People who eat at their desks leave crumbs among keyboard, papers and mouse. A full-size vacuum is too much trouble, and a hand only sweeps the crumbs to the floor. We want a palm-sized desk vacuum that is pushed about by hand. It is sold to adults as a gift and shaped as a smooth yellow potato figure with two small arms. Other figures will follow, and they should share as much of the working base as possible.

It is used indoors on dry crumbs, a minute or so at a time. It must run on single-use cells that any shop sells, changed without tools. One hand starts and stops it. The user empties the dust without touching the filter, and can reach the filter to clean it.

We make 30,000 a year. We are a housewares and gift firm with our own assembly benches. Our suppliers do sheet metal, casting, machining, plastics, wire goods, printing, textiles and electronics.

| Target | Value |
|---|---|
| Width over everything | at most 95 mm |
| Height | at most 110 mm |
| Mass with cells | at most 160 g |
| Supply | 3 V, drawing 3 W |
| Running time per set of cells | 1 h |
| Suction | 400 Pa |
| Largest crumb | 4 mm |
| Dust held before emptying | at least 12 ml |
| Push of the hand from above | 10 N |
| Guarding, dust container off | a 6 mm rod cannot reach the fan |
| Factory cost without cells | at most US$4 |

The designer's answer:

## What 3 W has to do

The hard targets are 400 Pa and one hour from a 3 V set of cells. A small brushed motor of size 140 gives 1.4 mN m at 11,500 rpm, or 1.7 W at the shaft. If the fan turns a third of that into air power, 0.56 W at 400 Pa moves 1.4 l/s. Through a 15 mm inlet (177 mm²) that is 8 m/s. A 4 mm bread crumb floats at about 5 m/s, so the inlet stays at 15 mm.

The other load is the hand: 10 N down through the shell, the base and the brushes to the desk.

## Cells, fan and where they lie

| Choice | Taken | Alternative | Why it loses |
|---|---|---|---|
| Cells | two AA, 46 g | two AAA | about 0.5 Ah at 1.1 A, half an hour |
| | | two C | about 130 g, leaving 30 g for the rest |
| Cell position | flat, either side of the motor | upright beside it | fits under 110 mm, but lifts their centres from 41 to about 60 mm above the desk, and the hand pushes at the top |
| Fan | centrifugal, 45 mm | axial | at 0.15 ρu² it needs 47 m/s tips, so 78 mm across at this speed, and fills the base |
| Filter position | held in the base | in the dust tray | emptying would uncover the fan |
| Switch | a leaf that is also a cell contact | bought slide switch | one more part and two more solder joints against the US$4 |
| Cell access | the whole figure twists off | a door | an extra mould, repeated for each figure |

The flat cells set the diameter. With a 21 mm motor between them, their outer corners lie about 37 mm from the axis. The cover's bore is 37.7 mm in radius and the body is 80 mm across.

From the desk up there are a tray, a slotted ring with a deck, a band and a dome. Only band, dome and arms belong to the figure.

## Getting crumbs in and keeping them

The tray's floor rides 4.4 mm above the desk on 28 brush tufts in eight radial rows. Crumbs rise through a chimney that stands 5 mm above the tray's inner floor. A blind 20 mm disc, 4.6 mm over its mouth, turns the jet outward so that crumbs fall round the chimney. No flap is needed while it stands upright. The annulus below the chimney's rim is π(37² − 8.7²) × 5 ≈ 20 ml, and about 16 ml after ribs, corners and latch walls.

The cloth has some 3,000 mm² open to the air, 17 times the inlet, so the air passes it slowly. A snap-in ring pinches its edge.

## Fan, motor and exhaust

The impeller is pressed on the 2 mm motor shaft. A gear would add noise and parts, and the motor already runs at a useful speed. The vane tips reach 22 mm radius and 26.5 m/s. ρu² is then 840 Pa, so 400 Pa needs a pressure coefficient of 0.48, which is plausible for backward-curved vanes. The motor's own sleeves carry the light impeller. Stall torque is 6.4 mN m, over four times the running load.

Four crush ribs centre the can in a collar. Two snap fingers hold it down by notches in its end cap. Two vents in the deck let the suction behind the impeller's disc draw air down along the can.

Air leaves through mesh-covered cage windows and eight slots in the ring. The windows sit 1.7 mm lower than the slots, so only about 4 mm of height lines up. That still leaves some 400 mm² before the mesh's own blockage, over twice the inlet.

## Three things a hand works

**Slider.** It turns 15° about the motor collar. At off its cam holds a bronze leaf 1.6 mm from a contact pip. At on the leaf hangs free and presses with about 0.9 N. A ridge on the cam throws the slider to either end.

**Tray.** Two opposed tabs carry hooks that catch 0.6 mm. Pressing each in by 3.5° moves its hook 0.9 mm. With the finger 8 mm above the root this takes about 8 N and strains the root about 1 %. Ribs on the filter carrier stop the tabs just beyond.

**Cover.** Three unevenly spaced lugs turn 17° under hooks, so the face always comes to the front. A sprung nub holds it shut with an estimated 0.3 N m. Two bars inside the band lie 0.4 mm over the thickest cells and keep them in their bays.

## Materials and processes at 30,000 a year

| Pieces | Material | Process | What it asks of the shape |
|---|---|---|---|
| Dome, band, arms, slider | yellow ABS | injection moulding | draft; hollow arms |
| Chassis | yellow ABS | injection moulding, two side slides | slot ends parallel to the slides; hooks with openings over or under them |
| Tray | yellow ABS | injection moulding, two side slides | tabs and hooks on the slides |
| Impeller, filter ring | black ABS | injection moulding | open vanes; beads on the parting line |
| Filter carrier | black ABS | injection moulding, two side slides | windows facing two ways |
| Plus and minus terminals, series link | DC01 steel, nickel plated | stamping | one 0.3 mm strip, flat outlines |
| Switch leaf | spring-hard phosphor bronze, nickel plated | stamping and bending | blade along the grain |
| Cell springs | spring steel | coiling | end turn soldered to a collar |
| Filter cloth, exhaust screens | polyester nonwoven; mesh | die cutting | flat blanks |

One plastic in two colours and one strip thickness keep purchasing simple. Motor, capacitor, 2 × 5 screw, tufts and cells are bought.

## One loop of current

The path runs from the plus terminal through the motor to the minus terminal, then through the second cell, leaf, series link and first cell. Two 26 AWG leads stay above the deck, each in a fork. A 100 nF capacitor bridges the motor's tags. There is no board.

## Assembly and service

1. Fit the slider and its screw, then the contacts, then the motor.
2. Press the impeller on from below, with the shaft's rear end on an anvil.
3. Solder capacitor and leads, and test the direction of rotation.
4. Snap the assembled filter under the deck, then the tufted tray.
5. Clip in the cells and twist on the cemented cover.

To empty it, press both tabs. To clean the cloth, draw the ring in with a fingertip at a bead. To change cells, twist the cover.

## Check against the brief

| Target | Verdict |
|---|---|
| Width 95 mm | met: 83.5 mm over an arm |
| Height 110 mm | met: 96.3 mm |
| Mass 160 g | 146 g by estimate, only 9 % under; to be confirmed by weighing a moulded sample with cells |
| 3 V, 3 W | voltage met; power missed on paper: 3 V × 1.1 A = 3.3 W, a tenth over. Some 0.15 Ω inside each cell takes 0.33 V, but fresh cells start near 1.6 V each, which still leaves 2.87 V × 1.1 A = 3.2 W. The impeller must be trimmed until fresh cells give no more than 3 W, and the suction measured after that |
| 1 h | to be tested: about 1.2 Ah / 1.1 A = 1.1 h, a thin margin |
| 400 Pa | to be tested |
| 4 mm crumb | 4.4 mm under the tray unloaded; to be tested under the hand's push |
| 12 ml | met: about 16 ml |
| 10 N push | to be tested: 0.36 N a tuft if evenly shared |
| 6 mm rod | met: the largest grid opening passes 4.8 mm |
| US$4 | not costed, so open until the suppliers have quoted; the leaf switch, direct drive, shared base and lack of a board serve it |

Weak spots, all still open:
- There is no fuse and no inner cover. The two terminals stand 17.8 mm apart, and metal across both would short the cells while the switch is on. A jammed fan draws about 4 A. Two alkaline cells usually go without a fuse, and at off the leaf parts them, which stops either current. The instructions must say to switch off before twisting the cover and whenever the fan sticks. Before release, a run on fresh cells with the fan jammed must show that the motor does not soften its collar. A short across the terminals must be tried as well. If either overheats, a resettable fuse has to go between the cells.
- Play, flex and creep may cut the switch's 1.6 mm gap to about 0.7 mm. Aged samples must still break the circuit at off, or the cam has to hold the leaf higher there.
- The leaf reaches roughly 600 MPa as it crosses the cam's ridge, so it is made of spring-hard strip, and it still needs a life test. If it cracks or sets, the ridge must be lowered or the blade lengthened.

The impeller in the model below is not trimmed yet.

design.py (build123d, millimetres) builds the pieces and their assembly, and ends with product, the parts list, where each made piece names the folder of its shop programs. Its other words: bodies: what moves as one, the first standing still; joins: how the copies of a body hold; joints: a tree, each at 0 in the pose drawn; after: joints that move first; holds_by: the pair that keeps a setting, or hand, or load; lifted: off the floor for this move; flexible: thin and springy; stops: copies that meet at the end of a range; followers: pushed along until they touch; cables: drawn only; order: each copy with the way it comes from, and how far; show: about six seconds of the product at work; comes_out: pulls right out; limbs: a latch, tab or flap that bends as part of its piece; carries: the load of its use; yearly: how many are made in a year; spec: the ratings, loads, sizes and flows of such a product; turn: leaves its place by turning; drives: what moves each axis; tools: tool points with their payload. Part 1 of 2:

FILE: design.py
"""Potato desk vacuum: two AA cells drive a centrifugal fan that draws crumbs into a snap-on tray.

In the pieces of the base, the slider lies toward -X and the release tabs toward -Y and +Y.
"""
from math import atan2, copysign, cos, degrees, hypot, radians, sin, tan

from build123d import *


# Outside
BODY_R = 40
TUFT_H, TRAY_H, RING_H, BAND_H = 4.4, 9.4, 18.8, 24.5
TRAY_Z = TUFT_H + TRAY_H  # the three seams
DECK_Z = TRAY_Z + RING_H
DOME_Z = DECK_Z + BAND_H
BASE_TURN, FACE_TURN = 27, 4.5  # the front tab and the face, from -Y
SEAM = 0.1  # edge break at each seam
WALL, THIN = 1.6, 1.2  # shells; inner walls
DRAFT = 0.6
PLAY = 0.15  # a side, between mouldings
LEAD_IN, FUNNEL = 0.3, 0.5  # chamfers; the larger where tray and carrier go in blind
SLACK, SNAP_SLACK = 0.2, 0.1  # under hooks and the screw's head; under the barbs that hold motor and carrier
BITE = 0.15  # a side: barbs, staples and crush ribs

# Dome, band and arms
DOME_R, BAND_R = 39.2, 39.8
BAND_BORE = 37.7  # at the lower edge
LAP_R, LAP_T, LAP_H = 38.2, 1, 2.2  # the dome's lip in the band
CEMENT = 0.05
ARM_L, ARM_D, ARM_R, ARM_SPREAD = 14.2, 8.6, 39.2, 31
PEG_W, PEG_T, PEG_L = 4, 1.4, 3

# Bayonet: uneven lugs bring the face to the front
LUGS = (-15.5, 103, 241)
LUG_ARC, LUG_R, LUG_T, TWIST = 12, 33, 1.5, 17
HOOK_ARC, HOOK_R, HOOK_H = 8, 35.7, 3.2
SPIGOT_H = 2
SPIGOTS = ((10, 28), (47, 82), (148, 159), (278, 313))

# The click: a sprung finger of the deck behind a lug, which holds the cover shut with about 0.3 N m
CLICK_X, CLICK_Y, CLICK_W, CLICK_L, CLICK_GAP = 34, -4.25, 4.4, 12.6, 1  # its outer edge, and the nub's Y
NUB_W, NUB_H, NUB_TOP, NUB_FLANKS = 1.8, 0.75, 0.3, (40, 35)  # the flanks that the lug climbs to open and to shut

# Slotted ring
RING_BORE = 38.7
SILL_R, SILL_Z = 36.2, -10.2  # the slots' depth; heights from the deck
LINTEL_R = SILL_R + (WALL + SILL_Z) * tan(radians(DRAFT))
SLOT_Z, SLOT_H, SLOT_CORNER, SLOT_EDGE = -5.7, 5.6, 1.8, 0.4
POST_T, POST_Y, SLOT_END = 1.6, 26, 9.5
NOTCH_ARC, NOTCH_Z = 31.6, -4.4

# Release tabs; heights from the tray's seam. The rear one is like the front one
TAB_W, TAB_H, TAB_FOOT, TAB_BACK = 9.7, 11.1, 1, 38.7
MARK_W, MARK_H, MARK_Z, MARK_DEEP = 2.6, 1.6, 1.3, 0.15
TONGUE_W, TONGUE_Y, TONGUE_H, POCKET_W = 4, 36.5, 16.9, 5
LEDGE_Y, LEDGE_Z, CATCH = 37.85, 14.8, 0.6
RAMP_Y, RAMP_Z = 39, 13  # under each ledge, it gathers a tray that comes 1.3 off centre
TAB_BEND, TAB_STOP_Y = 3.5, 35.45  # pressed in so far, it lets go; just beyond, it meets a rib of the filter carrier

# Tray; heights from its seam
TRAY_R, TRAY_CORNER, TRAY_DRAFT = 39.85, 6.2, 3
MOUTH_R, MOUTH_FLAT, LIP_H = 37.5, 33, 2
INLET_D, CHIMNEY_H = 15, 5
TUFT_D, TUFT_TIP, TUFT_DEEP, TUFT_R, TUFT_PITCH = 2.5, 3, 2.9, 34.5, 4.5
ROWS = [(45 * k, 4 if k % 2 else 3) for k in range(8)]  # bearing and tufts
CHANNEL_W, CHANNEL_DEEP = 6, 0.6

# Filter; heights from the tray's lip
CARRIER_H, PLUG_H, PLUG_T, SEAT_Z, SEAT_W = 5, 2, 1.4, 1.4, 1.2
EYE_D, BAR_W, GRID_HUB = 24, 1.2, 5
CLOTH_T, CLOTH_PINCH, CLOTH_INSET = 0.5, 0.1, PLUG_T + 0.1
FILTER_RING_H, FILTER_RING_W, SPOKE_W = 2.4, 1.8, 2.4
FILTER_RING_Z = SEAT_Z - CLOTH_T + CLOTH_PINCH  # its top
BAFFLE_D = INLET_D + 5  # 4.6 over the chimney, so what passes under the tray passes here too
BEAD_H, BEAD_ARC = 0.5, 8  # four barbed beads of the ring snap into slots of the plug
BEAD_SLOT_Y, BEAD_SLOT_H = (23, 28), 1.1
BEAD_Z = -BEAD_SLOT_H - FILTER_RING_Z  # their ledge, from the ring's top

# Three clasps hang from the deck and hold the carrier by its ears, so that it guards the fan when the tray is off
EAR_W, EAR_Y = 14, 34.9
CLASPS = ((1, 1), (1, -1), (-1, -1))  # their sides in X and Y; a bayonet hook has the fourth place
CLASP_X, CLASP_Y, CLASP_T, CLASP_CATCH = (3.2, 6.6), EAR_Y + 0.1, 1.3, 0.5
CLASP_Z = LIP_H - RING_H - SNAP_SLACK  # from the deck

# The carrier's black cage and its mesh, behind the slots
CAGE_R, CAGE_T, CAGE_H = 35.8, 1.4, RING_H - WALL - LIP_H - CARRIER_H - SNAP_SLACK
RELIEF_W, RELIEF_DEEP = 14, 0.9  # in its rim, where the click dips
WINDOWS, WINDOW_Z, WINDOW_H = ((1.2, 17.5), (20.5, 30)), 9.4, 5.6  # from and to, along Y
SCREEN_R, SCREEN_T, SCREEN_H, SCREEN_ARC = CAGE_R - CAGE_T, 0.3, 9, 130

# Motor, size 140, and impeller
MOTOR_D, CAN_L, CAP_L, MOTOR_Z = 21, 20, 5, 0.8
NOSE_D, NOSE_L, SHAFT_D, SHAFT_L, KNURL_D = 6.2, 1.6, 2, 8.1, 2.2
TAG_Y, TAG_W, TAG_H = 7.5, 2.4, 4
CRIMP_W, CRIMP_Z, CRIMP_DEEP, CAN_T = 3, CAN_L + 2, 1, 0.5  # two lugs of the can are folded into notches of the end cap
COLLAR_BORE, COLLAR_D, COLLAR_H, RIB_R, RIB_SPREAD = 21.3, 24, 11, 0.6, 38
KEEPER_W, KEEPER_CATCH, KEEPER_HEAD = 7.6, 0.8, 2.1  # two fingers snap into those notches, over the lugs
KEEPER_Z = MOTOR_Z + CRIMP_Z + SNAP_SLACK
VENT_R, VENT_ARC = 7.5, 70  # beside each finger, the suction behind the impeller's disc draws air down along the can
FAN_D, FAN_H, FAN_Z, FAN_BORE, HUB_D = 45, 8, -2.7, 1.98, 5
VANES, VANE_T, VANE_LINE = 6, 1.3, ((8, 0), (15, -27), (21.4, -47))

# Cell bays for IEC LR6, 14.5 x 50.5 at most; heights from the deck
CELL_D, CELL_L, CELL_ROOM, CELL_Y = 14.3, 50.3, 14.5, 19.2
CELL_Z = 1 + CELL_D / 2
CRADLE_X, CRADLE_W, CRADLE_H = 16, 11, 4
CLIP_W, CLIP_Y, CLIP_Z, CLIP_CATCH = 10, CELL_Y + CELL_ROOM / 2 + 0.1, 4.2, 1.25  # a throat of 13.4 to the collar; the thinnest cell is 13.5
HOLD_Z, HOLD_H, HOLD_T, HOLD_W = 15.9, 6, 1.1, 5  # a bar of the band lies 0.4 over the thickest cell
BAY_X, STRIP, SLIT = 27.5, 0.3, 0.3  # the plates' faces, their strip, and the slits that take them
PLATE_W, PLATE_H, BARB, BARB_Z = 8.2, 12.6, 0.3, 3.4
HOLDER_H, POST_H, RAIL, BUTTRESS = PLATE_H + 0.6, 4.2, 1, 2.5  # the holders stand above the plates, and fend off the cover's lugs
DIMPLE_D, DIMPLE_H, EYELET_H = 2.4, 0.6, 0.7
SPRING_D, SPRING_WIRE, SPRING_FREE, SPRING_PLAY = 4.8, 0.5, 6.5, 0.1
SPRING_L = 2 * BAY_X - CELL_L - DIMPLE_H
EYELET_HOLE = SPRING_D - 2 * SPRING_WIRE - SPRING_PLAY - STRIP
INNER = CELL_Y - PLATE_W / 2
TAIL_W, TAIL_END, TAIL_Y, SOLDER_HOLE = 4, 8.9, 10.6, 1.5  # a plate's tail carries its solder hole or its contact pip
LEAD_D, FORK_X, FORK_Y, FORK_H = 1.2, 21, 9.2, 10  # a fork holds each lead

# Slider; heights from the deck
KNOB_ARC, KNOB_Z, KNOB_BACK = 16.6, -3.9, 39.2
KNOB_FACE = ((8.3, 40.6), (4.9, 42), (3.3, 41.2), (1.65, 41.8), (0, 41.2))  # angle and radius of half the ribs
THROW = NOTCH_ARC - KNOB_ARC
LEVER_W, LEVER_T, PIVOT_R, PIVOT_W, NECK_R = 13, 1.4, COLLAR_D / 2 + PLAY, 2.2, LINTEL_R + 0.2
BOSS_R, BOSS_D, BOSS_H, PILOT_D = 17, 4, 5.2, 1.6
SCREW_D, SCREW_L, SCREW_HEAD = 2, 5, 6.5

# Switch, in the link between the cells
# At on, the leaf's own preload presses its tip on the link's pip with 0.9 N. At off, the slider's cam holds it away.
# Between them the leaf's nose climbs the cam's ridge, which takes about 3 N at the knob and throws the slider to either end.
BLADE_Z, LEAF_ROOT, LEAF_SLANT, LEAF_PRELOAD, LEAF_END = 4.6, 12.6, 2, 10, 12.2
VEE, VEE_Y, VEE_ANGLE, LEAF_BEND_R = 4.2, 5, 60, 0.6
PIP_D, PIP_H, CONTACT_GAP = 1.2, 0.4, 1.6  # the slider's play and the cell's spring take up part of the gap
TIP_DROP = STRIP + PIP_H + CONTACT_GAP
VEE_SLOPE, ROOT_SLOPE = tan(radians(VEE_ANGLE)), tan(radians(LEAF_SLANT))
VEE_FOOT = (VEE - VEE_Y * VEE_SLOPE - LEAF_ROOT * ROOT_SLOPE) / (VEE_SLOPE - ROOT_SLOPE)
LEAF_LINE = [(INNER, 0), (LEAF_ROOT, 0), (VEE_FOOT, (LEAF_ROOT - VEE_FOOT) * ROOT_SLOPE), (-VEE_Y, VEE),  # the blade's middle, at off
             (-VEE_Y - (VEE + TIP_DROP) / VEE_SLOPE, -TIP_DROP), (-LEAF_END, -TIP_DROP)]
NOSE_X = BAY_X + STRIP / 2 - VEE + (LEAF_BEND_R + STRIP / 2) / cos(radians(VEE_ANGLE))  # the centre of the vee's bend
CAM_R, CAM_TURN = hypot(NOSE_X, VEE_Y) - LEAF_BEND_R - STRIP, degrees(atan2(VEE_Y, NOSE_X)) - THROW / 2
CAM = ((-0.7, -0.6), (4.3, 1.4), (15.5, -2))  # degrees from off, and lift
CAM_H, CAM_CREST = 10.5, 0.3

UP = (Align.CENTER, Align.CENTER, Align.MIN)
DOWN = (Align.CENTER, Align.CENTER, Align.MAX)


def polar(r, angle):
    return r * cos(radians(angle)), r * sin(radians(angle))


def lean(height, angle=DRAFT):
    return height * tan(radians(angle))


def profile(points, plane=Plane.XZ):
    """A closed outline; a third number rounds that corner."""
    with BuildSketch(plane) as sketch:
        Polygon(*[p[:2] for p in points], align=None)
        for p in points:
            if len(p) == 3:
                fillet(sketch.vertices().sort_by_distance((p[0], p[1], 0))[0], p[2])
    return sketch.sketch


def oblong(x0, x1, y0, y1, z=0):
    return profile([(x0, y0), (x1, y0), (x1, y1), (x0, y1)], Plane.XY.offset(z))


def sector(r0, r1, a0, a1, z=0):
    with BuildSketch(Plane.XY.offset(z)) as sketch:
        with BuildLine():
            inner, outer = CenterArc((0, 0), r0, a0, a1 - a0), CenterArc((0, 0), r1, a0, a1 - a0)
            Line(inner @ 0, outer @ 0)
            Line(inner @ 1, outer @ 1)
        make_face()
    return sketch.sketch


def flatted(r, flat, z):
    with BuildSketch(Plane.XY.offset(z)) as sketch:
        Circle(r)
        Rectangle(3 * BODY_R, 2 * flat, mode=Mode.INTERSECT)
    return sketch.sketch


def mouth(out, z):
    """The outline of the tray's mouth, round with a flat behind each tab, grown by out."""
    return flatted(MOUTH_R + out, MOUTH_FLAT + out, z)


def arch(out, plane):
    """The outline of a release tab, grown by out."""
    half, top = TAB_W / 2 + out, TAB_H + out
    crown = half - lean(TAB_H - TAB_W / 2, 1)
    with BuildSketch(plane) as sketch:
        with BuildLine():
            side = [(half + TAB_FOOT, 0), (half, TAB_FOOT), (crown, top - crown)]
            Polyline(*[(-x, z) for x, z in side[::-1]], *side)
            ThreePointArc((crown, top - crown), (0, top), (-crown, top - crown))
        make_face()
    return sketch.sketch


def make_dome():
    lip = LAP_R - LAP_T
    with BuildPart() as dome:
        with BuildSketch(Plane.XZ):
            Circle(DOME_R)
            Circle(DOME_R - WALL, mode=Mode.SUBTRACT)
            Rectangle(BODY_R, BODY_R, align=(Align.MIN, Align.MIN), mode=Mode.INTERSECT)
            Polygon((lip, -LAP_H), (LAP_R - LEAD_IN, -LAP_H), (LAP_R, LEAD_IN - LAP_H), (LAP_R, 8), (lip - lean(8 + LAP_H, 1), 8), align=None)
        revolve(axis=Axis.Z)
        chamfer(dome.edges().filter_by(GeomType.CIRCLE).filter_by_position(Axis.Z, -0.01, 0.01).sort_by(SortBy.RADIUS)[-1], SEAM)
        with PolarLocations(LAP_R, 2, -90 - ARM_SPREAD, 4 * ARM_SPREAD):  # notches for the arms' pegs
            Box(2 * PEG_L, PEG_W + 2 * CEMENT, LAP_H, align=DOWN, mode=Mode.SUBTRACT)
    return dome.part


def hold_down_feet():
    """The strips of the band's bore that lie under its two bars."""
    with BuildPart() as strips:
        with BuildSketch(Plane.XY.offset(HOLD_Z)):
            with GridLocations(0, 2 * CELL_Y, 1, 2):
                Rectangle(2 * BODY_R, HOLD_W)
        extrude(amount=-HOLD_Z, taper=-DRAFT)
    return strips.part


def make_band():
    rebate, step = LAP_R + CEMENT, BAND_H - LAP_H - PLAY
    with BuildPart() as band:
        revolve(profile([(BAND_BORE + LEAD_IN, 0), (BAND_R - SEAM, 0), (BAND_R, SEAM), (DOME_R, BAND_H - SEAM), (DOME_R - SEAM, BAND_H),
                         (rebate, BAND_H), (rebate - lean(LAP_H, 0.8), step), (BAND_BORE + lean(step), step), (BAND_BORE, LEAD_IN)]), Axis.Z)
        for angle in LUGS:
            extrude(sector(LUG_R, BAND_BORE + 0.5, angle - LUG_ARC / 2, angle + LUG_ARC / 2), LUG_T)
        lug_tops = band.faces().filter_by(Plane.XY).filter_by_position(Axis.Z, LUG_T - 0.01, LUG_T + 0.01)
        chamfer([e for f in lug_tops for e in f.edges().filter_by(GeomType.LINE)], 0.4)
        with BuildPart():  # a bar over each cell keeps it in its bay: a web on a flange
            for width, height in ((HOLD_T, HOLD_H), (HOLD_W, HOLD_T)):
                with BuildSketch(Plane.XY.offset(HOLD_Z)):
                    with GridLocations(0, 2 * CELL_Y, 1, 2):
                        Rectangle(2 * BODY_R, width)
                extrude(amount=height, taper=DRAFT)
            Cylinder(LAP_R, BAND_H, align=UP, mode=Mode.INTERSECT)
        with BuildPart():  # under the bars' ends, the bore has its draft the other way
            revolve(profile([(BAND_BORE, LEAD_IN), (LAP_R, LEAD_IN), (LAP_R, HOLD_Z), (BAND_BORE - lean(HOLD_Z), HOLD_Z)]), Axis.Z)
            add(hold_down_feet(), mode=Mode.INTERSECT)
        with Locations((0, 0, BAND_H)), PolarLocations(LAP_R, 2, FACE_TURN - BASE_TURN - 90 - ARM_SPREAD, 4 * ARM_SPREAD):
            Box(2 * PEG_L, PEG_W + 2 * CEMENT, PEG_T + 2 * CEMENT, align=DOWN, mode=Mode.SUBTRACT)
    return band.part


def make_arm():
    """Half an egg, hollow behind; its peg points to -Z and +Y is up."""
    seat, floor = DOME_R + CEMENT, ARM_D / 2 - WALL - 0.2
    with BuildPart() as arm:
        with BuildSketch():
            Ellipse(ARM_L / 2, ARM_D / 2)
            split(bisect_by=Plane.XZ)
        revolve(axis=Axis.X)
        with BuildPart(mode=Mode.SUBTRACT) as hollow:
            with BuildSketch(Plane.XY.offset(-1)):
                SlotOverall(ARM_L - 2 * WALL - 1, ARM_D - 2 * WALL)
            extrude(amount=1 + floor, taper=2)
            fillet(hollow.faces().sort_by(Axis.Z)[-1].edges(), 1.8)
        with BuildSketch(Plane.XY.offset(-ARM_R)):  # the flank of dome and band
            with BuildLine():
                crown = CenterArc((0, 0), seat, 0, 20)
                foot = seat + ARM_D * (BAND_R - DOME_R) / BAND_H
                Polyline(crown @ 1, (0, (crown @ 1).Y), (0, -ARM_D), (foot, -ARM_D), crown @ 0)
            make_face()
        revolve(axis=Axis((0, 0, -ARM_R), (0, 1, 0)), mode=Mode.SUBTRACT)
        extrude(oblong(-PEG_W / 2, PEG_W / 2, -CEMENT - PEG_T, -CEMENT, floor + 0.3), -floor - 0.3 - PEG_L, taper=DRAFT)
        chamfer(arm.faces().sort_by(Axis.Z)[0].edges(), 0.2)
    return arm.part


def slot(y0, y1):
    """The room of an exhaust slot, drafted along +X."""
    with BuildPart() as room:
        with BuildSketch(Plane.YZ.offset(SLOT_END)):
            with Locations(((y0 + y1) / 2, SLOT_Z)):
                RectangleRounded(y1 - y0, SLOT_H, SLOT_CORNER)
        extrude(amount=BODY_R - SLOT_END + 1, taper=-DRAFT)
        fillet(room.faces().sort_by(Axis.X)[0].edges(), SLOT_CORNER - 0.1)
    return room.part


def fan_room():
    """The inside of the slotted ring."""
    top = -WALL
    with BuildPart() as room:
        revolve(profile([(0, -RING_H), (RING_BORE + FUNNEL, -RING_H), (RING_BORE, FUNNEL - RING_H), (RING_BORE - lean(RING_H - WALL), top), (0, top)]), Axis.Z)
        with BuildPart(mode=Mode.SUBTRACT):  # sills, posts and lintels
            revolve(profile([(SILL_R, SILL_Z + FUNNEL), (SILL_R + FUNNEL, SILL_Z), (BODY_R, SILL_Z), (BODY_R, top), (LINTEL_R, top)]), Axis.Z)
            extrude(oblong(POST_T - SLOT_END, SLOT_END - POST_T, -BODY_R - 1, BODY_R + 1, SILL_Z), top - SILL_Z, taper=DRAFT, mode=Mode.SUBTRACT)
    return room.part


def latch_pocket():
    """The pocket that takes a tab's hook; it opens through the deck."""
    with BuildPart() as pocket:
        half = POCKET_W / 2
        extrude(oblong(-half, half, LEDGE_Y - 1, LEDGE_Y + CATCH + 0.1, LEDGE_Z - RING_H), RING_H - LEDGE_Z, taper=-DRAFT)
        mirror(about=Plane.XZ)
    return pocket.part


def deck_windows():
    """The rooms under the bayonet hooks and the cell clips; they open through the deck."""
    with BuildPart() as windows:
        extrude(oblong(-CLIP_W / 2 - 0.2, CLIP_W / 2 + 0.2, CLIP_Y - 2.2, CLIP_Y, CELL_Z + CLIP_Z), -(CELL_Z + CLIP_Z + WALL), taper=-DRAFT)
        mirror(about=Plane.XZ)
        for angle in LUGS:
            start = angle - LUG_ARC / 2
            extrude(sector(LUG_R - PLAY, HOOK_R + 0.2, start, start + HOOK_ARC + 0.4, -WALL), WALL + LUG_T + SLACK)
    return windows.part


def in_clasp_lanes(outline):
    """An outline in Y and Z, at each clasp's place and of its drafted width."""
    with BuildPart() as shapes:
        for sx, sy in CLASPS:
            with BuildPart():
                extrude(profile([(sy * y, z) for y, z in outline], Plane.YZ), EAR_W, both=True)
                extrude(oblong(*sorted(sx * x for x in CLASP_X), -BODY_R, BODY_R), -RING_H, taper=DRAFT, mode=Mode.INTERSECT)
    return shapes.part


def clasps():
    """The hooks that hold the filter carrier."""
    tip, foot, splay = EAR_Y - CLASP_CATCH, CLASP_Z - 1.7, lean(-CLASP_Z)
    return in_clasp_lanes([(CLASP_Y + splay, 0), (CLASP_Y, CLASP_Z), (tip, CLASP_Z), (tip, CLASP_Z - 0.5), (tip + lean(1.2, 30), foot),
                           (CLASP_Y + CLASP_T, foot), (CLASP_Y + CLASP_T + 1.5 * splay, 0)])


def clasp_windows():
    """The rooms over the clasps' barbs; they open through the deck."""
    splay = lean(-CLASP_Z)
    return in_clasp_lanes([(MOUTH_FLAT - splay, 0), (MOUTH_FLAT, CLASP_Z), (CLASP_Y, CLASP_Z), (CLASP_Y + splay, 0)])


def slit(back, way, middle, width):
    """The drafted room of a plate that lies against a wall at x = back, held by rails on the side of way; the inner rail is low."""
    half, rails = width / 2 + BARB - BITE - lean(BARB_Z), back + way * SLIT
    with BuildPart() as room:
        side = [(back, half), (rails, half), (rails, half - RAIL), (rails + way * (THIN + 0.2), half - RAIL)]
        extrude(profile([(x, middle + y) for x, y in side] + [(x, middle - y) for x, y in side[::-1]], Plane.XY), HOLDER_H, taper=-DRAFT)
        inner = middle - copysign(half + THIN + 1, middle)
        extrude(oblong(back - way * lean(POST_H) / 2, rails + way * (THIN + 0.4), inner, middle, POST_H), HOLDER_H - POST_H, taper=-2 * DRAFT)
    return room.part


def holder():
    """The end wall of a cell bay, toward +X and +Y."""
    half, back = PLATE_W / 2 + BARB + THIN, BAY_X + STRIP
    with BuildPart() as wall:
        with BuildSketch():
            add(oblong(back - SLIT - THIN, back + THIN + 0.1, CELL_Y - half, CELL_Y + half))
            Circle(BAND_BORE - PLAY, mode=Mode.INTERSECT)
        extrude(amount=HOLDER_H, taper=DRAFT)
        add(slit(back, -1, CELL_Y, PLATE_W), mode=Mode.SUBTRACT)
    return wall.part


def motor_collar():
    """Four crush ribs centre and grip the can."""
    with BuildPart() as collar:
        revolve(profile([(0, 0), (COLLAR_D / 2, 0), (COLLAR_D / 2 - lean(COLLAR_H, 1), COLLAR_H), (COLLAR_BORE / 2 + lean(COLLAR_H, 1), COLLAR_H),
                         (COLLAR_BORE / 2, MOTOR_Z), (0, MOTOR_Z)]), Axis.Z)
        rib = revolve(profile([(0, 0.2), (RIB_R, 0.2), (RIB_R, COLLAR_H - 2), (0.05, COLLAR_H - 0.3), (0, COLLAR_H - 0.3)]), Axis.Z, mode=Mode.PRIVATE)
        with Locations(*[polar(MOTOR_D / 2 - BITE + RIB_R, middle + side * RIB_SPREAD) for middle in (90, -90) for side in (1, -1)]):
            add(rib)
    return collar.part


def vents():
    """Two gaps in the collar, which run on through the deck."""
    with BuildPart() as gaps:
        extrude(sector(VENT_R, COLLAR_D / 2, -VENT_ARC / 2, VENT_ARC / 2), -WALL)
        extrude(sector(VENT_R, COLLAR_D / 2 + 0.5, -VENT_ARC / 2, VENT_ARC / 2), COLLAR_H + 1, taper=-DRAFT)
        mirror(about=Plane.YZ)
    return gaps.part


def keeper_lane():
    """The drafted width of both motor keepers, and of the rooms under their barbs."""
    with BuildPart() as lane:
        extrude(oblong(-COLLAR_D, COLLAR_D, -KEEPER_W / 2, KEEPER_W / 2, -WALL), WALL + KEEPER_Z + KEEPER_HEAD, taper=1)
    return lane.part


def keepers():
    """A finger stands in each gap of the collar; its barb holds the motor down and keys it."""
    outer, inner, tip, top = COLLAR_D / 2, MOTOR_D / 2 + 0.05, MOTOR_D / 2 - KEEPER_CATCH, KEEPER_Z + KEEPER_HEAD
    with BuildPart() as fingers:
        revolve(profile([(inner + lean(KEEPER_Z + WALL), -WALL), (outer + 0.5, -WALL), (outer + 0.5, 0), (outer, 0), (outer - lean(top), top),
                         (inner, top), (inner, KEEPER_Z)]), Axis.Z)
        add(keeper_lane(), mode=Mode.INTERSECT)
        barb = [(tip, KEEPER_Z), (inner + 0.5, KEEPER_Z), (inner + 0.5, top), (tip + lean(KEEPER_HEAD - 0.5, 30), top), (tip, KEEPER_Z + 0.5)]
        for side in (1, -1):
            extrude(profile([(side * x, z) for x, z in barb]), CRIMP_W / 2 - PLAY, both=True)
    return fingers.part


def cell_bays():
    """Cradles, clips and end walls for both cells, and the forks for the leads."""
    with BuildPart() as bays:
        with BuildSketch():
            with GridLocations(2 * CRADLE_X, 2 * CELL_Y, 2, 2):
                Rectangle(THIN, CRADLE_W)
        extrude(amount=CRADLE_H, taper=DRAFT)
        with Locations((0, 0, CELL_Z + (CELL_ROOM - CELL_D) / 2)), GridLocations(0, 2 * CELL_Y, 1, 2):
            Cylinder(CELL_ROOM / 2, CELL_L, rotation=(0, 90, 0), mode=Mode.SUBTRACT)

        tip, under = CELL_Y + CELL_D / 2 - CLIP_CATCH, CELL_Z + CLIP_Z
        clip = [(CLIP_Y, 0), (CLIP_Y + THIN + 0.2, 0), (CLIP_Y + THIN - 0.1, under + 2.6), (CLIP_Y + 0.2, under + 2.6), (tip, under + 0.5), (tip, under), (CLIP_Y, under)]
        for side in (1, -1):
            extrude(profile([(side * y, z) for y, z in clip], Plane.YZ), CLIP_W / 2, both=True)

        end_wall = holder()
        add([end_wall, end_wall.mirror(Plane.XZ), end_wall.mirror(Plane.YZ), end_wall.rotate(Axis.Z, 180)])

        back, edge = BAY_X + STRIP + THIN, INNER - BARB - THIN  # a buttress stiffens the wall at the leaf's root
        extrude(oblong(-back - BUTTRESS, 0.4 - back, edge, edge + WALL), HOLDER_H, taper=DRAFT)

        with BuildSketch():
            with Locations((FORK_X, FORK_Y), (FORK_X, -FORK_Y)):
                Rectangle(THIN + 0.2, LEAD_D + 2 * THIN + 0.2)
        extrude(amount=FORK_H, taper=DRAFT)
        with BuildSketch(Plane.XY.offset(CELL_Z - LEAD_D / 2)):
            with Locations((FORK_X, FORK_Y), (FORK_X, -FORK_Y)):
                Rectangle(2 * THIN, LEAD_D)
        extrude(amount=FORK_H - CELL_Z + LEAD_D, taper=-DRAFT, mode=Mode.SUBTRACT)
    return bays.part


def bayonet():
    """Arcs of a spigot centre the band; each hook has a stop at its closed end."""
    r = BAND_BORE - PLAY
    with BuildPart() as fittings:
        for start, end in SPIGOTS:
            revolve(profile([(r - THIN, 0), (r, 0), (r, SPIGOT_H - 0.5), (r - 0.4, SPIGOT_H), (r - THIN, SPIGOT_H)], Plane.XZ.rotated((0, 0, start))), Axis.Z, end - start)
        for angle in LUGS:
            start = angle - LUG_ARC / 2
            extrude(sector(LUG_R - PLAY - THIN, HOOK_R, start - 2, start + HOOK_ARC), HOOK_H)
    return fittings.part


def click():
    """The slits round the click's finger, whose root lies toward +Y, and the nub at its tip."""
    before, behind = [NUB_TOP / 2 + NUB_H / tan(radians(angle)) for angle in NUB_FLANKS]
    inner, tip, root = CLICK_X - CLICK_W, CLICK_Y - before - 0.1, CLICK_Y + CLICK_L
    with BuildPart() as slits:
        with BuildSketch():
            add(oblong(inner - CLICK_GAP, CLICK_X + CLICK_GAP, tip - CLICK_GAP, root))
            add(oblong(inner, CLICK_X, tip, root), mode=Mode.SUBTRACT)
        extrude(amount=-WALL)
    with BuildPart() as nub:
        flanks = [(-before, 0), (behind, 0), (NUB_TOP / 2, NUB_H), (-NUB_TOP / 2, NUB_H)]
        extrude(profile([(CLICK_Y + y, z) for y, z in flanks], Plane.YZ.offset(CLICK_X)), NUB_W, dir=(-1, 0, 0))
    return slits.part, nub.part


def arches():
    """The openings for both tabs, and the ramp behind the crown of each, which runs out through the pad's drafted face."""
    slope, run_out = tan(radians(30)), LEDGE_Y - PLAY
    foot = RAMP_Z - (RAMP_Y - LEDGE_Y) / slope
    ramp = [(run_out, RAMP_Z + PLAY / slope), (RAMP_Y, foot), (RAMP_Y, foot - 1), (run_out, foot - 1)]
    with BuildPart() as cut:
        extrude(arch(PLAY, Plane.XZ.shift_origin((0, 0, -RING_H))), 2 * BODY_R, both=True)
        for side in (1, -1):
            extrude(profile([(side * y, z - RING_H) for y, z in ramp], Plane.YZ), POCKET_W / 2, both=True)
    return cut.part


def make_chassis():
    """Slotted ring and deck, with motor collar, cell bays and bayonet; z = 0 is the deck's top."""
    with BuildPart() as chassis:
        Cylinder(BODY_R, RING_H, align=DOWN)
        chamfer(chassis.edges().filter_by(GeomType.CIRCLE), SEAM)

        # Exhaust slots, four long and four short
        inset = POST_T / 2 + lean(BODY_R - SLOT_END)
        slots = [slot(inset, POST_Y - inset), slot(POST_Y + inset, BODY_R + 4)]
        slots += [s.mirror(Plane.XZ) for s in slots]
        add(slots + [s.mirror(Plane.YZ) for s in slots], mode=Mode.SUBTRACT)
        skin = chassis.faces().filter_by(GeomType.CYLINDER).sort_by(SortBy.AREA)[-1]
        fillet([e for w in skin.inner_wires() for e in w.edges()], SLOT_EDGE)
        add(fan_room(), mode=Mode.SUBTRACT)
        extrude(sector(LINTEL_R, BODY_R + 1, 180 - NOTCH_ARC / 2, 180 + NOTCH_ARC / 2, NOTCH_Z), -NOTCH_Z, mode=Mode.SUBTRACT)

        # What stands on the deck, and a pad behind each arch for the latch
        with BuildPart():
            add([motor_collar(), cell_bays(), bayonet()])
            with Locations((-BOSS_R, 0)):
                Cone(BOSS_D / 2, BOSS_D / 2 - lean(BOSS_H, 1), BOSS_H, align=UP)
            half = POCKET_W / 2 + THIN
            for side in (1, -1):
                extrude(oblong(-half, half, side * LEDGE_Y, side * (RING_BORE + 0.3), TAB_H - 2 - RING_H), RING_H - TAB_H + 1, taper=-DRAFT)
        add([arches(), latch_pocket(), deck_windows(), clasp_windows(), vents()], mode=Mode.SUBTRACT)
        add([clasps(), keepers()])
        Hole(NOSE_D / 2 + 0.1)
        deep, mouth_r = SCREW_L + 0.6, PILOT_D / 2 + lean(SCREW_L / 2, 1)
        with Locations((-BOSS_R, 0, BOSS_H)):
            Cone(mouth_r - lean(deep, 1), mouth_r, deep, align=DOWN, mode=Mode.SUBTRACT)
            Cone(mouth_r - 0.1, mouth_r + 0.3, 0.4, align=DOWN, mode=Mode.SUBTRACT)

        slits, nub = click()
        add(slits, mode=Mode.SUBTRACT)
        add(nub)
    return chassis.part


def make_slider():
    """A lever that turns about the motor collar, with the knob toward +X; z = 0 lies on the deck."""
    with BuildPart() as slider:
        with BuildSketch() as plate:
            Circle(PIVOT_R + PIVOT_W)
            Rectangle(BODY_R, LEVER_W, align=(Align.MIN, Align.CENTER))
            Circle(BAND_BORE - PLAY, mode=Mode.INTERSECT)
            fillet(plate.vertices().filter_by_position(Axis.X, 0, BOSS_R), 2)
            Circle(PIVOT_R, mode=Mode.SUBTRACT)
        extrude(amount=LEVER_T)
        chamfer(slider.faces().sort_by(Axis.Z)[0].inner_wires()[0].edges(), LEAD_IN)

        # Arc slot with a raised rim under the screw's head
        with BuildLine(mode=Mode.PRIVATE) as track:
            CenterArc((0, 0), BOSS_R, -THROW / 2 - 0.5, THROW + 1)
        with BuildSketch():
            SlotArc(track.wire(), BOSS_D + 0.4 + 2 * THIN)
        extrude(amount=BOSS_H - SLACK, taper=DRAFT)
        with BuildSketch():
            SlotArc(track.wire(), BOSS_D + 0.4)
        extrude(amount=BOSS_H, taper=-DRAFT, mode=Mode.SUBTRACT)

        # Cam: a wall with a ridge, steep toward off; toward on it falls away until the leaf's nose hangs free
        face = [polar(CAM_R + lift + lean(BLADE_Z), CAM_TURN + angle) for angle, lift in CAM]
        back = [polar(CAM_R + lift - depth, CAM_TURN + angle + shift) for (angle, lift), depth, shift in zip(CAM, (1.2, 1.9, 1.4), (2, 0.8, -1))]
        extrude(profile([face[0], (*face[1], CAM_CREST), face[2], *back[::-1]], Plane.XY), CAM_H, dir=(0, 0, 1), taper=DRAFT)

        # Ribbed knob, on a neck that runs in the notch
        for z in (0, KNOB_Z):
            inset, side = lean(-z, 1), [(angle * (1 - lean(-z, 1) / 6), r) for angle, r in KNOB_FACE]
            ribs = [polar(r - inset, -angle) for angle, r in side] + [polar(r - inset, angle) for angle, r in side[-2::-1]]
            with BuildSketch(Plane.XY.offset(z)) as knob:
                with BuildLine():
                    back = CenterArc((0, 0), NECK_R + inset, -side[0][0], 2 * side[0][0])
                    Polyline(back @ 0, *ribs, back @ 1)
                make_face()
                fillet(knob.vertices().filter_by_position(Axis.X, BODY_R, 2 * BODY_R), 0.4)
        loft(ruled=True)
        extrude(sector(BAND_BORE - 0.2, BODY_R + 3, -KNOB_ARC, KNOB_ARC), -PLAY, mode=Mode.SUBTRACT)  # room for the band's edge
        extrude(sector(NECK_R - 1, KNOB_BACK, -KNOB_ARC, KNOB_ARC, KNOB_Z), -KNOB_Z - 2, mode=Mode.SUBTRACT)
    return slider.part


def tab():
    """A release tab toward +Y with its hook; z = 0 is its root."""
    face, under = TONGUE_Y + THIN, LEDGE_Z + SLACK
    with BuildPart() as latch:
        with BuildSketch():
            Circle(BODY_R)
            Polygon((0, TAB_BACK), (TAB_W, TAB_BACK + lean(TAB_W)), (TAB_W, BODY_R + 1), (-TAB_W, BODY_R + 1), (-TAB_W, TAB_BACK + lean(TAB_W)),
                    align=None, mode=Mode.INTERSECT)
        extrude(amount=TAB_H + 1)
        extrude(arch(0, Plane.XZ), -BODY_R - 1, mode=Mode.INTERSECT)
        mark = [(0, MARK_Z), (MARK_W / 2, MARK_Z + MARK_H), (-MARK_W / 2, MARK_Z + MARK_H)]
        extrude(profile(mark, Plane.XZ.offset(MARK_DEEP - BODY_R)), -1, mode=Mode.SUBTRACT)
        barb, shoulder = LEDGE_Y + CATCH, TAB_H - 1
        hook = [(TAB_BACK + 0.3, shoulder - 3.7), (TAB_BACK + 0.3, shoulder), (face, shoulder), (face, under), (barb, under), (barb, under + 0.5),
                (barb - lean(TONGUE_H - under - 0.5, 30), TONGUE_H), (TONGUE_Y + FUNNEL, TONGUE_H), (TONGUE_Y, TONGUE_H - FUNNEL), (TONGUE_Y, shoulder - 1.2)]
        extrude(profile(hook, Plane.YZ), TONGUE_W / 2, both=True)
    return latch.part


def tuft_places():
    return [polar(TUFT_R - k * TUFT_PITCH, angle) for angle, count in ROWS for k in range(count)]


def bowl(into):
    """The tray's hollow, grown into its wall, which trims what stands inside."""
    floor = WALL - TRAY_H - into
    with BuildPart() as room:
        revolve(profile([(0, 0), (0, floor), (MOUTH_R + into, floor, TRAY_CORNER - 1), (MOUTH_R + into + 0.3, 0)]), Axis.Z)
    return room.part


def make_tray():
    """The dust tray; z = 0 is its seam."""
    floor, inlet = WALL - TRAY_H, INLET_D / 2
    with BuildPart() as tray:
        revolve(profile([(inlet + lean(WALL + CHIMNEY_H, 2), -TRAY_H, 1.5), (TRAY_R - lean(TRAY_H, TRAY_DRAFT), -TRAY_H, TRAY_CORNER), (TRAY_R, 0), (MOUTH_R, 0),
                         (MOUTH_R - lean(-floor, 2), floor, TRAY_CORNER - WALL), (inlet + WALL, floor, 0.8),
                         (inlet + THIN, floor + CHIMNEY_H), (inlet, floor + CHIMNEY_H)]), Axis.Z)

        # Lip, with a straight wall that shuts each latch off from the dust
        with BuildPart() as lip:
            extrude(mouth(RING_BORE - PLAY - MOUTH_R, 0), LIP_H, taper=2)
            chamfer(lip.faces().sort_by(Axis.Z)[-1].edges(), LEAD_IN)
            extrude(mouth(0, 0), LIP_H, mode=Mode.SUBTRACT)
            chamfer(lip.faces().sort_by(Axis.Z)[-1].inner_wires()[0].edges(), 0.2)
        with BuildPart():
            flat = MOUTH_FLAT + RING_BORE - PLAY - MOUTH_R
            extrude(profile([(MOUTH_FLAT, 0), (flat, 0), (flat + lean(TRAY_H), -TRAY_H), (MOUTH_FLAT - lean(TRAY_H), -TRAY_H)], Plane.YZ), BODY_R / 2, both=True)
            extrude(oblong(-TONGUE_W / 2, TONGUE_W / 2, TONGUE_Y, BODY_R), -TRAY_H, taper=-DRAFT)
            mirror(about=Plane.XZ)
            add(bowl(0.5), mode=Mode.INTERSECT)
        latch = tab()
        add([latch, latch.rotate(Axis.Z, 180)])

        # Each row of tufts: a rib inside, a shallow channel below, blind holes
        top = CHANNEL_DEEP + TUFT_DEEP + 1.1 - TRAY_H
        for angle, count in ROWS:
            first = TUFT_R - (count - 1) * TUFT_PITCH
            with BuildPart():
                with BuildSketch(Plane.XY.offset(top)):
                    SlotCenterPoint(polar(TUFT_R, angle), polar(first, angle), TUFT_D + 2)
                extrude(amount=floor - top - 0.3, taper=-2)
                add(bowl(0.6), mode=Mode.INTERSECT)
            with BuildSketch(Plane.XY.offset(CHANNEL_DEEP - TRAY_H)):
                SlotCenterPoint(polar(TUFT_R, angle), polar(first, angle), CHANNEL_W - 0.6)
            extrude(amount=-CHANNEL_DEEP, taper=-40, mode=Mode.SUBTRACT)
        with Locations((0, 0, -TRAY_H)), Locations(*tuft_places()):
            Cylinder(TUFT_D / 2, CHANNEL_DEEP + TUFT_DEEP, align=UP, mode=Mode.SUBTRACT)
    return tray.part


def make_tuft():
    """A folded bundle of nylon filament, which spreads toward the desk at z = 0."""
    root, strands = TUFT_H + CHANNEL_DEEP, 12
    with BuildPart() as tuft:
        for z, across in ((0, TUFT_TIP), (root, TUFT_D - 0.04)):
            add(profile([polar(across / 2 * (0.8 if k % 2 else 1), 180 * k / strands) for k in range(2 * strands)], Plane.XY.offset(z)))
        loft(ruled=True)
        with Locations((0, 0, root)):
            Cylinder(TUFT_D / 2 + 0.03, TUFT_DEEP, align=UP)
        with Locations((0, 0, root + TUFT_DEEP - 1.4)):  # the staple, which cuts into the hole's wall
            Box(TUFT_D + 2 * BITE, 0.25, 1.2)
    return tuft.part


def cage_room():
    with BuildPart() as room:
        extrude(flatted(SCREEN_R, MOUTH_FLAT - 0.2 - CAGE_T, CARRIER_H), CAGE_H, taper=-1)
    return room.part


def bead_slots():
    """Four slots through the plug, just under the flange, for the filter ring's beads."""
    with BuildPart() as slots:
        extrude(oblong(-BODY_R, BODY_R, *BEAD_SLOT_Y), -BEAD_SLOT_H)
        mirror(about=Plane.XZ)
        extrude(mouth(-PLUG_T - 0.5, 0), -PLUG_H, mode=Mode.SUBTRACT)
    return slots.part


def make_filter_carrier():
    """The fan's shroud and guard, and the cage round it; it hangs in the chassis, and the tray's lip shuts against z = 0."""
    plate, top = CARRIER_H - THIN, CARRIER_H + CAGE_H
    with BuildPart() as carrier:
        with BuildSketch():  # the flange, with an ear on each flat
            add(mouth(0.8, 0))
            Rectangle(EAR_W, 2 * EAR_Y)
        extrude(amount=THIN)
        extrude(mouth(-PLAY, 0), -PLUG_H)
        chamfer(carrier.faces().sort_by(Axis.Z)[0].edges(), FUNNEL)
        extrude(mouth(0.1, THIN), plate, taper=2)
        extrude(mouth(-PLUG_T, -PLUG_H), PLUG_H + SEAT_Z, mode=Mode.SUBTRACT)  # seat, lead-in and air space
        chamfer(carrier.faces().sort_by(Axis.Z)[0].inner_wires()[0].edges(), LEAD_IN)
        add(bead_slots(), mode=Mode.SUBTRACT)
        extrude(mouth(-PLUG_T - SEAT_W, SEAT_Z), plate - SEAT_Z, taper=3, mode=Mode.SUBTRACT)
        Hole(EYE_D / 2)
        with BuildSketch(Plane.XY.offset(plate)):  # the grid in the fan's eye
            Circle(EYE_D / 4 + BAR_W)
            Circle(EYE_D / 4, mode=Mode.SUBTRACT)
            Circle(GRID_HUB / 2)
            with PolarLocations(0, 3, angular_range=180):
                Rectangle(EYE_D + 1, BAR_W)
        extrude(amount=THIN)
        with BuildSketch(Plane.XY.offset(SEAT_Z)):  # ribs hold the cloth off the plate
            with PolarLocations(0, 3, angular_range=180):
                Rectangle(2 * BODY_R, BAR_W - 0.2)
            with PolarLocations(BODY_R / 2, 6, 30):
                Rectangle(BODY_R / 2, BAR_W - 0.2, align=(Align.MIN, Align.CENTER))
            add(mouth(-PLUG_T - SEAT_W / 2, 0), mode=Mode.INTERSECT)
        extrude(amount=plate - SEAT_Z)
        with BuildPart() as cage:  # with four windows a side
            with BuildSketch(Plane.YZ.offset(BODY_R)):
                for y0, y1 in WINDOWS:
                    with Locations(((y0 + y1) / 2, WINDOW_Z), (-(y0 + y1) / 2, WINDOW_Z)):
                        Rectangle(y1 - y0, WINDOW_H + 0.4)
            windows = extrude(amount=-0.7 * BODY_R, taper=DRAFT, mode=Mode.PRIVATE)
            extrude(flatted(CAGE_R, MOUTH_FLAT - 0.2, CARRIER_H), CAGE_H, taper=1)
            chamfer(cage.faces().sort_by(Axis.Z)[-1].edges(), FUNNEL)
            add([cage_room(), windows, windows.mirror(Plane.YZ)], mode=Mode.SUBTRACT)
            with Locations((0, 0, top)):
                Box(2 * BODY_R, RELIEF_W, RELIEF_DEEP, align=DOWN, mode=Mode.SUBTRACT)
        with BuildPart():  # a rib behind each tab stops it before it is overbent
            extrude(oblong(-WALL / 2, WALL / 2, MOUTH_FLAT - 1.2, TAB_STOP_Y), top, taper=DRAFT)
            mirror(about=Plane.XZ)
    return carrier.part


def make_filter_cloth():
    with BuildPart() as cloth:
        extrude(mouth(-CLOTH_INSET, 0), CLOTH_T)
    return cloth.part


def make_filter_ring():
    """Snaps into the carrier and pinches the cloth's edge; z = 0 is its top."""
    r, land = MOUTH_R - CLOTH_INSET, 0.2
    with BuildPart() as ring:
        extrude(mouth(-CLOTH_INSET, 0), -FILTER_RING_H)
        chamfer(ring.faces().sort_by(Axis.Z)[-1].edges(), LEAD_IN)
        extrude(mouth(-PLUG_T - FILTER_RING_W, 0), -FILTER_RING_H, mode=Mode.SUBTRACT)
        with BuildSketch():  # a blind disc over the chimney turns the jet outward, so that crumbs drop round it
            Circle(BAFFLE_D / 2)
            Rectangle(2 * r - FILTER_RING_W, SPOKE_W)
            Rectangle(SPOKE_W, 2 * (MOUTH_FLAT - CLOTH_INSET) - FILTER_RING_W)
        extrude(amount=-THIN)
        top = land + BEAD_H / tan(radians(30))
        bead = [(-0.5, top), (0, top), (BEAD_H, land), (BEAD_H, 0), (-0.5, 0)]
        for middle in (45, 135, 225, 315):  # between the spokes, where the ring gives
            revolve(profile([(r + x, BEAD_Z + z) for x, z in bead], Plane.XZ.rotated((0, 0, middle - BEAD_ARC / 2))), Axis.Z, BEAD_ARC)
    return ring.part


def make_screen():
    with BuildPart() as screen:
        extrude(sector(SCREEN_R - SCREEN_T, SCREEN_R, -SCREEN_ARC / 2, SCREEN_ARC / 2), SCREEN_H)
    return screen.part


def make_impeller():
    """Backward-curved vanes hang from a disc; z = 0 is its back."""
    with BuildPart() as impeller:
        Cylinder(FAN_D / 2, THIN, align=DOWN)
        revolve(profile([(0, -THIN), (HUB_D / 2 + 0.3, -THIN), (HUB_D / 2, -FAN_H, 1), (0, -FAN_H)]), Axis.Z)
        with BuildLine(mode=Mode.PRIVATE) as camber:
            ThreePointArc(*[polar(r, angle) for r, angle in VANE_LINE])
        with BuildSketch(Plane.XY.offset(-THIN)):
            with PolarLocations(0, VANES):
                SlotArc(camber.wire(), VANE_T)
        extrude(amount=THIN - FAN_H, taper=1.2)
        disc = impeller.faces().filter_by(Plane.XY).filter_by_position(Axis.Z, -THIN - 0.01, -THIN + 0.01)[0]
        fillet([e for w in disc.inner_wires() for e in w.edges()], 0.3)
        CounterSinkHole(FAN_BORE / 2, SHAFT_D / 2 + 0.3, FAN_Z - MOTOR_Z + NOSE_L + SHAFT_L, 90)  # the shaft's tip seats on its floor
    return impeller.part


def plate_flat(side, low, high, end, corner=0.5):
    """A contact's outline, along the plate and up from the deck: a foot at side * CELL_Y whose barbs bite in the slit, and a tail toward the middle."""
    half = PLATE_W / 2
    edge = [(half, BARB_Z + 0.2), (half + BARB, BARB_Z), (half, BARB_Z - 1.4), (half, 0.5), (half - 0.5, 0)]
    foot = [(CELL_Y - y, z) for y, z in edge] + [(CELL_Y + y, z) for y, z in edge[::-1]] + [(CELL_Y + half, PLATE_H)]
    shoulder = [(INNER, PLATE_H), (INNER, high, 0.3)] if high < PLATE_H else []
    return [(side * p[0], *p[1:]) for p in [(INNER, low, 0.3), *foot, *shoulder, (end, high, corner), (end, low, corner)]][::side]


DIMPLE_FLAT, SPRING_FLAT = [plate_flat(side, CELL_Z - TAIL_W / 2, CELL_Z + TAIL_W / 2, TAIL_END) for side in (1, -1)]


def dimple(at):
    """The embossed boss that a cell's plus pole bears on, and the hollow behind it."""
    with BuildPart() as boss:
        with Locations((*at, STRIP)):
            Cone(DIMPLE_D / 2 + DIMPLE_H, DIMPLE_D / 2, DIMPLE_H, align=UP)
    return boss.part, boss.part.moved(Pos(0, 0, -STRIP))


def pip(at):
    """The switch's fixed contact, embossed toward the plate's back, and the hollow behind it."""
    with BuildPart() as boss:
        with Locations(at):
            Cone(PIP_D / 2, PIP_D / 2 + PIP_H, PIP_H, align=DOWN)
    return boss.part, boss.part.moved(Pos(0, 0, STRIP))


def eyelet(at):
    """The drawn collar that carries a spring, and its bore."""
    with BuildPart() as collar:
        with Locations(at):
            Cylinder((EYELET_HOLE + STRIP) / 2, STRIP + EYELET_H, align=UP)
    with BuildPart() as bore:
        with Locations(at):
            Cylinder(EYELET_HOLE / 2, STRIP + EYELET_H, align=UP)
    return collar.part, bore.part


def contact(flat, forms, tag_hole=None):
    """A stamped plate; +Z faces the cell."""
    with BuildPart() as plate:
        extrude(profile(flat, Plane.XY), STRIP)
        for raised, hollow in forms:
            add(raised)
            add(hollow, mode=Mode.SUBTRACT)
        if tag_hole:
            with Locations(tag_hole):
                Hole(SOLDER_HOLE / 2)
    return plate.part


def make_plus_terminal():
    return contact(DIMPLE_FLAT, [dimple((CELL_Y, CELL_Z))], (TAIL_Y, CELL_Z))


def make_minus_terminal():
    return contact(SPRING_FLAT, [eyelet((-CELL_Y, CELL_Z))], (-TAIL_Y, CELL_Z))


def make_series_link():
    """Carries the first cell's spring, and the pip on which the leaf links it to the second cell."""
    return contact(SPRING_FLAT, [eyelet((-CELL_Y, CELL_Z)), pip((-TAIL_Y, CELL_Z))])


def make_switch_leaf():
    """The second cell's plus contact, whose tail is a blade with a vee; the vee's nose (+Z) rides on the cam."""
    with BuildPart() as leaf:
        add(contact(plate_flat(1, BLADE_Z, PLATE_H, LEAF_ROOT + 1, 0.2), [dimple((CELL_Y, CELL_Z))]))
        with BuildSketch(Plane.XZ.offset(-BLADE_Z)):
            with BuildLine():
                FilletPolyline(*[(x, z + STRIP / 2) for x, z in LEAF_LINE], radius=LEAF_BEND_R + STRIP / 2)
            trace(line_width=STRIP)
        extrude(amount=PLATE_H - BLADE_Z, dir=(0, 1, 0))
    return leaf.part


def make_cell_spring():
    """The room that the fitted coil takes; its end turn is soldered round a plate's collar."""
    with BuildPart() as spring:
        Cylinder(SPRING_D / 2, SPRING_L, align=UP)
        Hole(SPRING_D / 2 - SPRING_WIRE)
    return spring.part


def crimps(top):
    """The can's two folded lugs or, with a greater top, their notches in the end cap; z = 0 is the can's front face."""
    r, fold = MOTOR_D / 2, CRIMP_Z - CAN_T
    with BuildPart() as lugs:
        revolve(profile([(r - CAN_T, CAN_L), (r, CAN_L), (r, top), (r - CRIMP_DEEP, top), (r - CRIMP_DEEP, fold), (r - CAN_T, fold)]), Axis.Z)
        Box(2 * MOTOR_D, CRIMP_W, 2 * top, align=UP, mode=Mode.INTERSECT)
    return lugs.part

def make_motor_can():
    """Can, folded lugs and both solder tags; z = 0 is the front face, and the shaft points to -Z."""
    top = CAN_L + CAP_L
    with BuildPart() as can:
        revolve(profile([(0, -NOSE_L), (NOSE_D / 2, -NOSE_L, 0.4), (NOSE_D / 2, 0), (MOTOR_D / 2, 0, 1), (MOTOR_D / 2, CAN_L), (0, CAN_L)]), Axis.Z)
        Hole(SHAFT_D / 2 + 0.02)
        add(crimps(CRIMP_Z))
        for side in (1, -1):
            with BuildSketch(Plane.XZ.offset(side * TAG_Y)):
                Polygon((-TAG_W / 2, CAN_L), (TAG_W / 2, CAN_L), (TAG_W / 2, top + TAG_H - TAG_W / 2), (-TAG_W / 2, top + TAG_H - TAG_W / 2), align=None)
                with Locations((0, top + TAG_H - TAG_W / 2)):
                    Circle(TAG_W / 2)
                    Circle(0.5, mode=Mode.SUBTRACT)
            extrude(amount=STRIP / 2, both=True)
    return can.part


def make_motor_cap():
    with BuildPart() as cap:
        revolve(profile([(0, 0), (MOTOR_D / 2, 0), (MOTOR_D / 2, CAP_L, 0.5), (4, CAP_L), (4, CAP_L + 2, 0.5), (0, CAP_L + 2)]), Axis.Z)
        Hole(SHAFT_D / 2 + 0.02)
        with GridLocations(0, 2 * TAG_Y, 1, 2):
            Box(TAG_W, STRIP, CAP_L, align=UP, mode=Mode.SUBTRACT)
        with Locations((0, 0, -CAN_L)):
            add(crimps(CAN_L + CAP_L), mode=Mode.SUBTRACT)
    return cap.part


def make_motor_shaft():
    """The end that takes the impeller has a straight knurl."""
    tip, teeth = -NOSE_L - SHAFT_L, 12
    with BuildPart() as shaft:
        with Locations((0, 0, tip)):
            Cylinder(SHAFT_D / 2, CAN_L + CAP_L + 2 - tip, align=UP)
        chamfer(shaft.edges().filter_by(GeomType.CIRCLE), 0.2)
        with BuildSketch(Plane.XY.offset(tip + 1)):
            with PolarLocations(SHAFT_D / 2, teeth):
                RegularPolygon((KNURL_D - SHAFT_D) / 2, 4)
        extrude(amount=4.5)
    return shaft.part


def make_capacitor():
    """A ceramic disc that lies on the end cap beside the bearing, with its legs along the motor's tags; z = 0 is the end cap."""
    leg, x, level = TAG_Y - STRIP / 2 - 0.25, -6.8, Plane.XY.offset(1.2)
    with BuildPart() as capacitor:
        with BuildSketch(level):
            with Locations((x, 0)):
                Circle(2.5)
        extrude(amount=1.1, both=True)
        fillet(capacitor.edges().filter_by(GeomType.CIRCLE), 0.9)
        for side in (1, -1):
            with BuildLine(level) as wire:
                FilletPolyline((TAG_W / 2, side * leg), (x + 2, side * leg), (x, side * 1.2), radius=1)
            with BuildSketch(Plane.YZ.offset(TAG_W / 2)):
                with Locations((side * leg, level.origin.Z)):
                    Circle(0.25)
            sweep(path=wire.wire())
    return capacitor.part


def make_cell():
    with BuildPart() as cell:
        r, shoulder = CELL_D / 2, CELL_L - 1.2
        revolve(profile([(0, 0), (r - 0.4, 0), (r, 0.5), (r, shoulder - 0.5), (r - 0.4, shoulder), (2.55, shoulder), (2.55, CELL_L), (0, CELL_L)]), Axis.Z)
    return cell.part


def make_screw():
    with BuildPart() as screw:
        revolve(profile([(0, -SCREW_L), (0.5, -SCREW_L), (SCREW_D / 2, 1 - SCREW_L), (SCREW_D / 2, 0), (SCREW_HEAD / 2, 0), (SCREW_HEAD / 2, 0.6),
                         (1.9, 0.6), (1.9, 1.9, 0.8), (0, 1.9)]), Axis.Z)
        with Locations((0, 0, 1.9)), PolarLocations(0, 2, angular_range=180):
            Box(2.2, 0.5, 1.1, align=DOWN, mode=Mode.SUBTRACT)
    return screw.part


# Places
DECK = Location((0, 0, DECK_Z), (0, 0, BASE_TURN))
TRAY = Location((0, 0, TRAY_Z), (0, 0, BASE_TURN))
LID = TRAY * Pos(0, 0, LIP_H)
MOTOR = DECK * Pos(0, 0, MOTOR_Z)
MOTOR_TOP = MOTOR * Pos(0, 0, CAN_L + CAP_L)
FACE = Location((0, 0, DOME_Z), (0, 0, FACE_TURN))


def upright(x, facing, y=0, z=0):
    """A place over the deck whose +Z points along X, to the side given, and whose +Y is up."""
    return DECK * Location(Plane((x, y, z), x_dir=(0, facing, 0), z_dir=(facing, 0, 0)))


def point(place, x, y, z):
    return list((place * Pos(x, y, z)).position)


def way(x, y, z):
    return list(Vector(x, y, z).rotate(Axis.Z, BASE_TURN))


def lead(side):
    """A red lead from a terminal's solder hole, through its fork, under the band's bars and up beside the can to one of the motor's tags."""
    route = [(FORK_X - 4.5, FORK_Y - 0.6, CELL_Z + 1), (13, 8, 15), (11.6, 7.8, 23), (8, TAG_Y, 28.3)]
    return {"d": LEAD_D, "finish": "red plastic", "through": [
        ["chassis", point(DECK, BAY_X, side * TAIL_Y, CELL_Z), way(-1, 0, 0)],
        ["chassis", point(DECK, FORK_X, side * FORK_Y, CELL_Z), way(-1, 0, 0)],
        *[["chassis", point(DECK, x, side * y, z)] for x, y, z in route],
        ["chassis", point(MOTOR_TOP, TAG_W / 2 - 0.3, side * TAG_Y, TAG_H - TAG_W / 2), way(-1, 0, 0)]]}


if __name__ == "__main__":
    arm, tuft, screen, spring, cell = make_arm(), make_tuft(), make_screen(), make_cell_spring(), make_cell()
    assembly = Compound(children=[
        DECK * make_chassis(),  # Chassis-1
        DECK * Rot(0, 0, 180 + THROW / 2) * make_slider(),  # Slider-1
        DECK * Pos(-BOSS_R, 0, BOSS_H) * make_screw(),  # Slider screw-1
        upright(BAY_X + STRIP, -1) * make_plus_terminal(),  # Plus terminal-1
        upright(BAY_X + STRIP, -1) * make_minus_terminal(),  # Minus terminal-1
        upright(-BAY_X - STRIP, 1) * make_series_link(),  # Series link-1
        *[upright(side * BAY_X, -side, side * CELL_Y, CELL_Z) * spring for side in (-1, 1)],  # Cell spring
        *[upright(side * (BAY_X - SPRING_L), -side, side * CELL_Y, CELL_Z) * cell for side in (-1, 1)],  # Cell
        upright(-BAY_X - STRIP, 1) * make_switch_leaf(),  # Switch leaf-1
        MOTOR * make_motor_can(),  # Motor can-1
        MOTOR * Pos(0, 0, CAN_L) * make_motor_cap(),  # Motor end cap-1
        MOTOR * make_motor_shaft(),  # Motor shaft-1
        MOTOR_TOP * make_capacitor(),  # Capacitor-1
        DECK * Pos(0, 0, FAN_Z) * make_impeller(),  # Impeller-1
        TRAY * make_tray(),  # Tray-1
        *[TRAY * Pos(x, y, -TRAY_Z) * tuft for x, y in tuft_places()],  # Tuft
        LID * make_filter_carrier(),  # Filter carrier-1
        *[LID * Location((0, 0, CARRIER_H), (0, 0, turn)) * screen for turn in (0, 180)],  # Exhaust screen
        LID * Pos(0, 0, SEAT_Z - CLOTH_T) * make_filter_cloth(),  # Filter cloth-1
        LID * Pos(0, 0, FILTER_RING_Z) * make_filter_ring(),  # Filter ring-1
        DECK * make_band(),  # Band-1
        FACE * make_dome(),  # Dome-1
        *[FACE * Rot(0, 0, side * ARM_SPREAD) * Location((0, -ARM_R, 0), (90, 0, 0)) * arm for side in (-1, 1)],  # Arm
    ])

YELLOW, BLACK = "#f0c060 plastic", "black plastic"
MOTOR_UNIT = "brushed DC motor 140, 21 x 25, knurled 2 mm shaft, 3 V 1.65 W"
TUFTS = [f"Tuft-{k + 1}" for k in range(len(tuft_places()))]
MOTOR_PARTS = ["Motor can-1", "Motor end cap-1", "Motor shaft-1"]
Z, BELOW = [0, 0, 1], [0, 0, -1]
TRAY_DROP, COVER_LIFT, FAN_RPM = 25, 45, 11500
LEAF_SHUT, LEAF_LIFT = -degrees(CONTACT_GAP / (LEAF_ROOT + TAIL_Y + PIP_D / 2)), 5

product = {
    "name": "Potato desk vacuum",
    "yearly": 30000,
    "pieces": {
        "Dome": {"folder": "dome", "material": "ABS", "finish": YELLOW},
        "Band": {"folder": "band", "material": "ABS", "finish": YELLOW},
        "Arm": {"folder": "arm", "material": "ABS", "finish": YELLOW},
        "Chassis": {"folder": "chassis", "material": "ABS", "finish": YELLOW},
        "Slider": {"folder": "slider", "material": "ABS", "finish": YELLOW},
        "Tray": {"folder": "tray", "material": "ABS", "finish": YELLOW},
        "Impeller": {"folder": "impeller", "material": "ABS", "finish": BLACK},
        "Filter carrier": {"folder": "filter_carrier", "material": "ABS", "finish": BLACK},
        "Filter ring": {"folder": "filter_ring", "material": "ABS", "finish": BLACK},
        "Filter cloth": {"folder": "filter_cloth", "material": "felt", "finish": "white felt"},  # nonwoven polyester
        "Exhaust screen": {"folder": "exhaust_screen", "material": "fabric", "finish": "black fabric"},
        "Plus terminal": {"folder": "plus_terminal", "material": "steel DC01", "finish": "nickel"},
        "Minus terminal": {"folder": "minus_terminal", "material": "steel DC01", "finish": "nickel"},
        "Series link": {"folder": "series_link", "material": "steel DC01", "finish": "nickel"},
        "Switch leaf": {"folder": "switch_leaf", "material": "phosphor bronze", "finish": "nickel", "flexible": True},  # spring-hard strip
        "Cell spring": {"folder": "cell_spring", "material": "spring steel", "finish": "nickel"},
        "Motor can": {"bought": MOTOR_UNIT, "material": "steel", "finish": "zinc steel", "grams": 16.5},  # with magnets and armature
        "Motor end cap": {"bought": MOTOR_UNIT, "material": "PA6", "finish": "#e4e6d8 plastic", "grams": 1.4},
        "Motor shaft": {"bought": MOTOR_UNIT, "material": "steel", "finish": "steel", "grams": 0.9},
        "Capacitor": {"bought": "ceramic disc capacitor 100 nF 50 V", "finish": "#c8782d plastic", "grams": 0.2},
        "Cell": {"bought": "CELL AA", "grams": 23},
        "Slider screw": {"bought": "washer-head tapping screw 2 x 5", "material": "steel", "finish": "zinc steel", "grams": 0.3,
                         "threads": [{"male": True, "d": SCREW_D, "pitch": -0.8, "from": [0, 0, 0], "to": [0, 0, -SCREW_L]}]},
        "Tuft": {"bought": "nylon brush filament 0.15, stapled tuft 2.5 x 8", "material": "PA6", "finish": BLACK, "grams": 0.04},
    },
    "bodies": {
        "chassis": ["Chassis-1"],
        "fan": ["Motor shaft-1", "Impeller-1"],
        "slider": ["Slider-1"],
        "tray": ["Tray-1", *TUFTS],
        "cover": ["Band-1", "Dome-1", "Arm-1", "Arm-2"],
    },
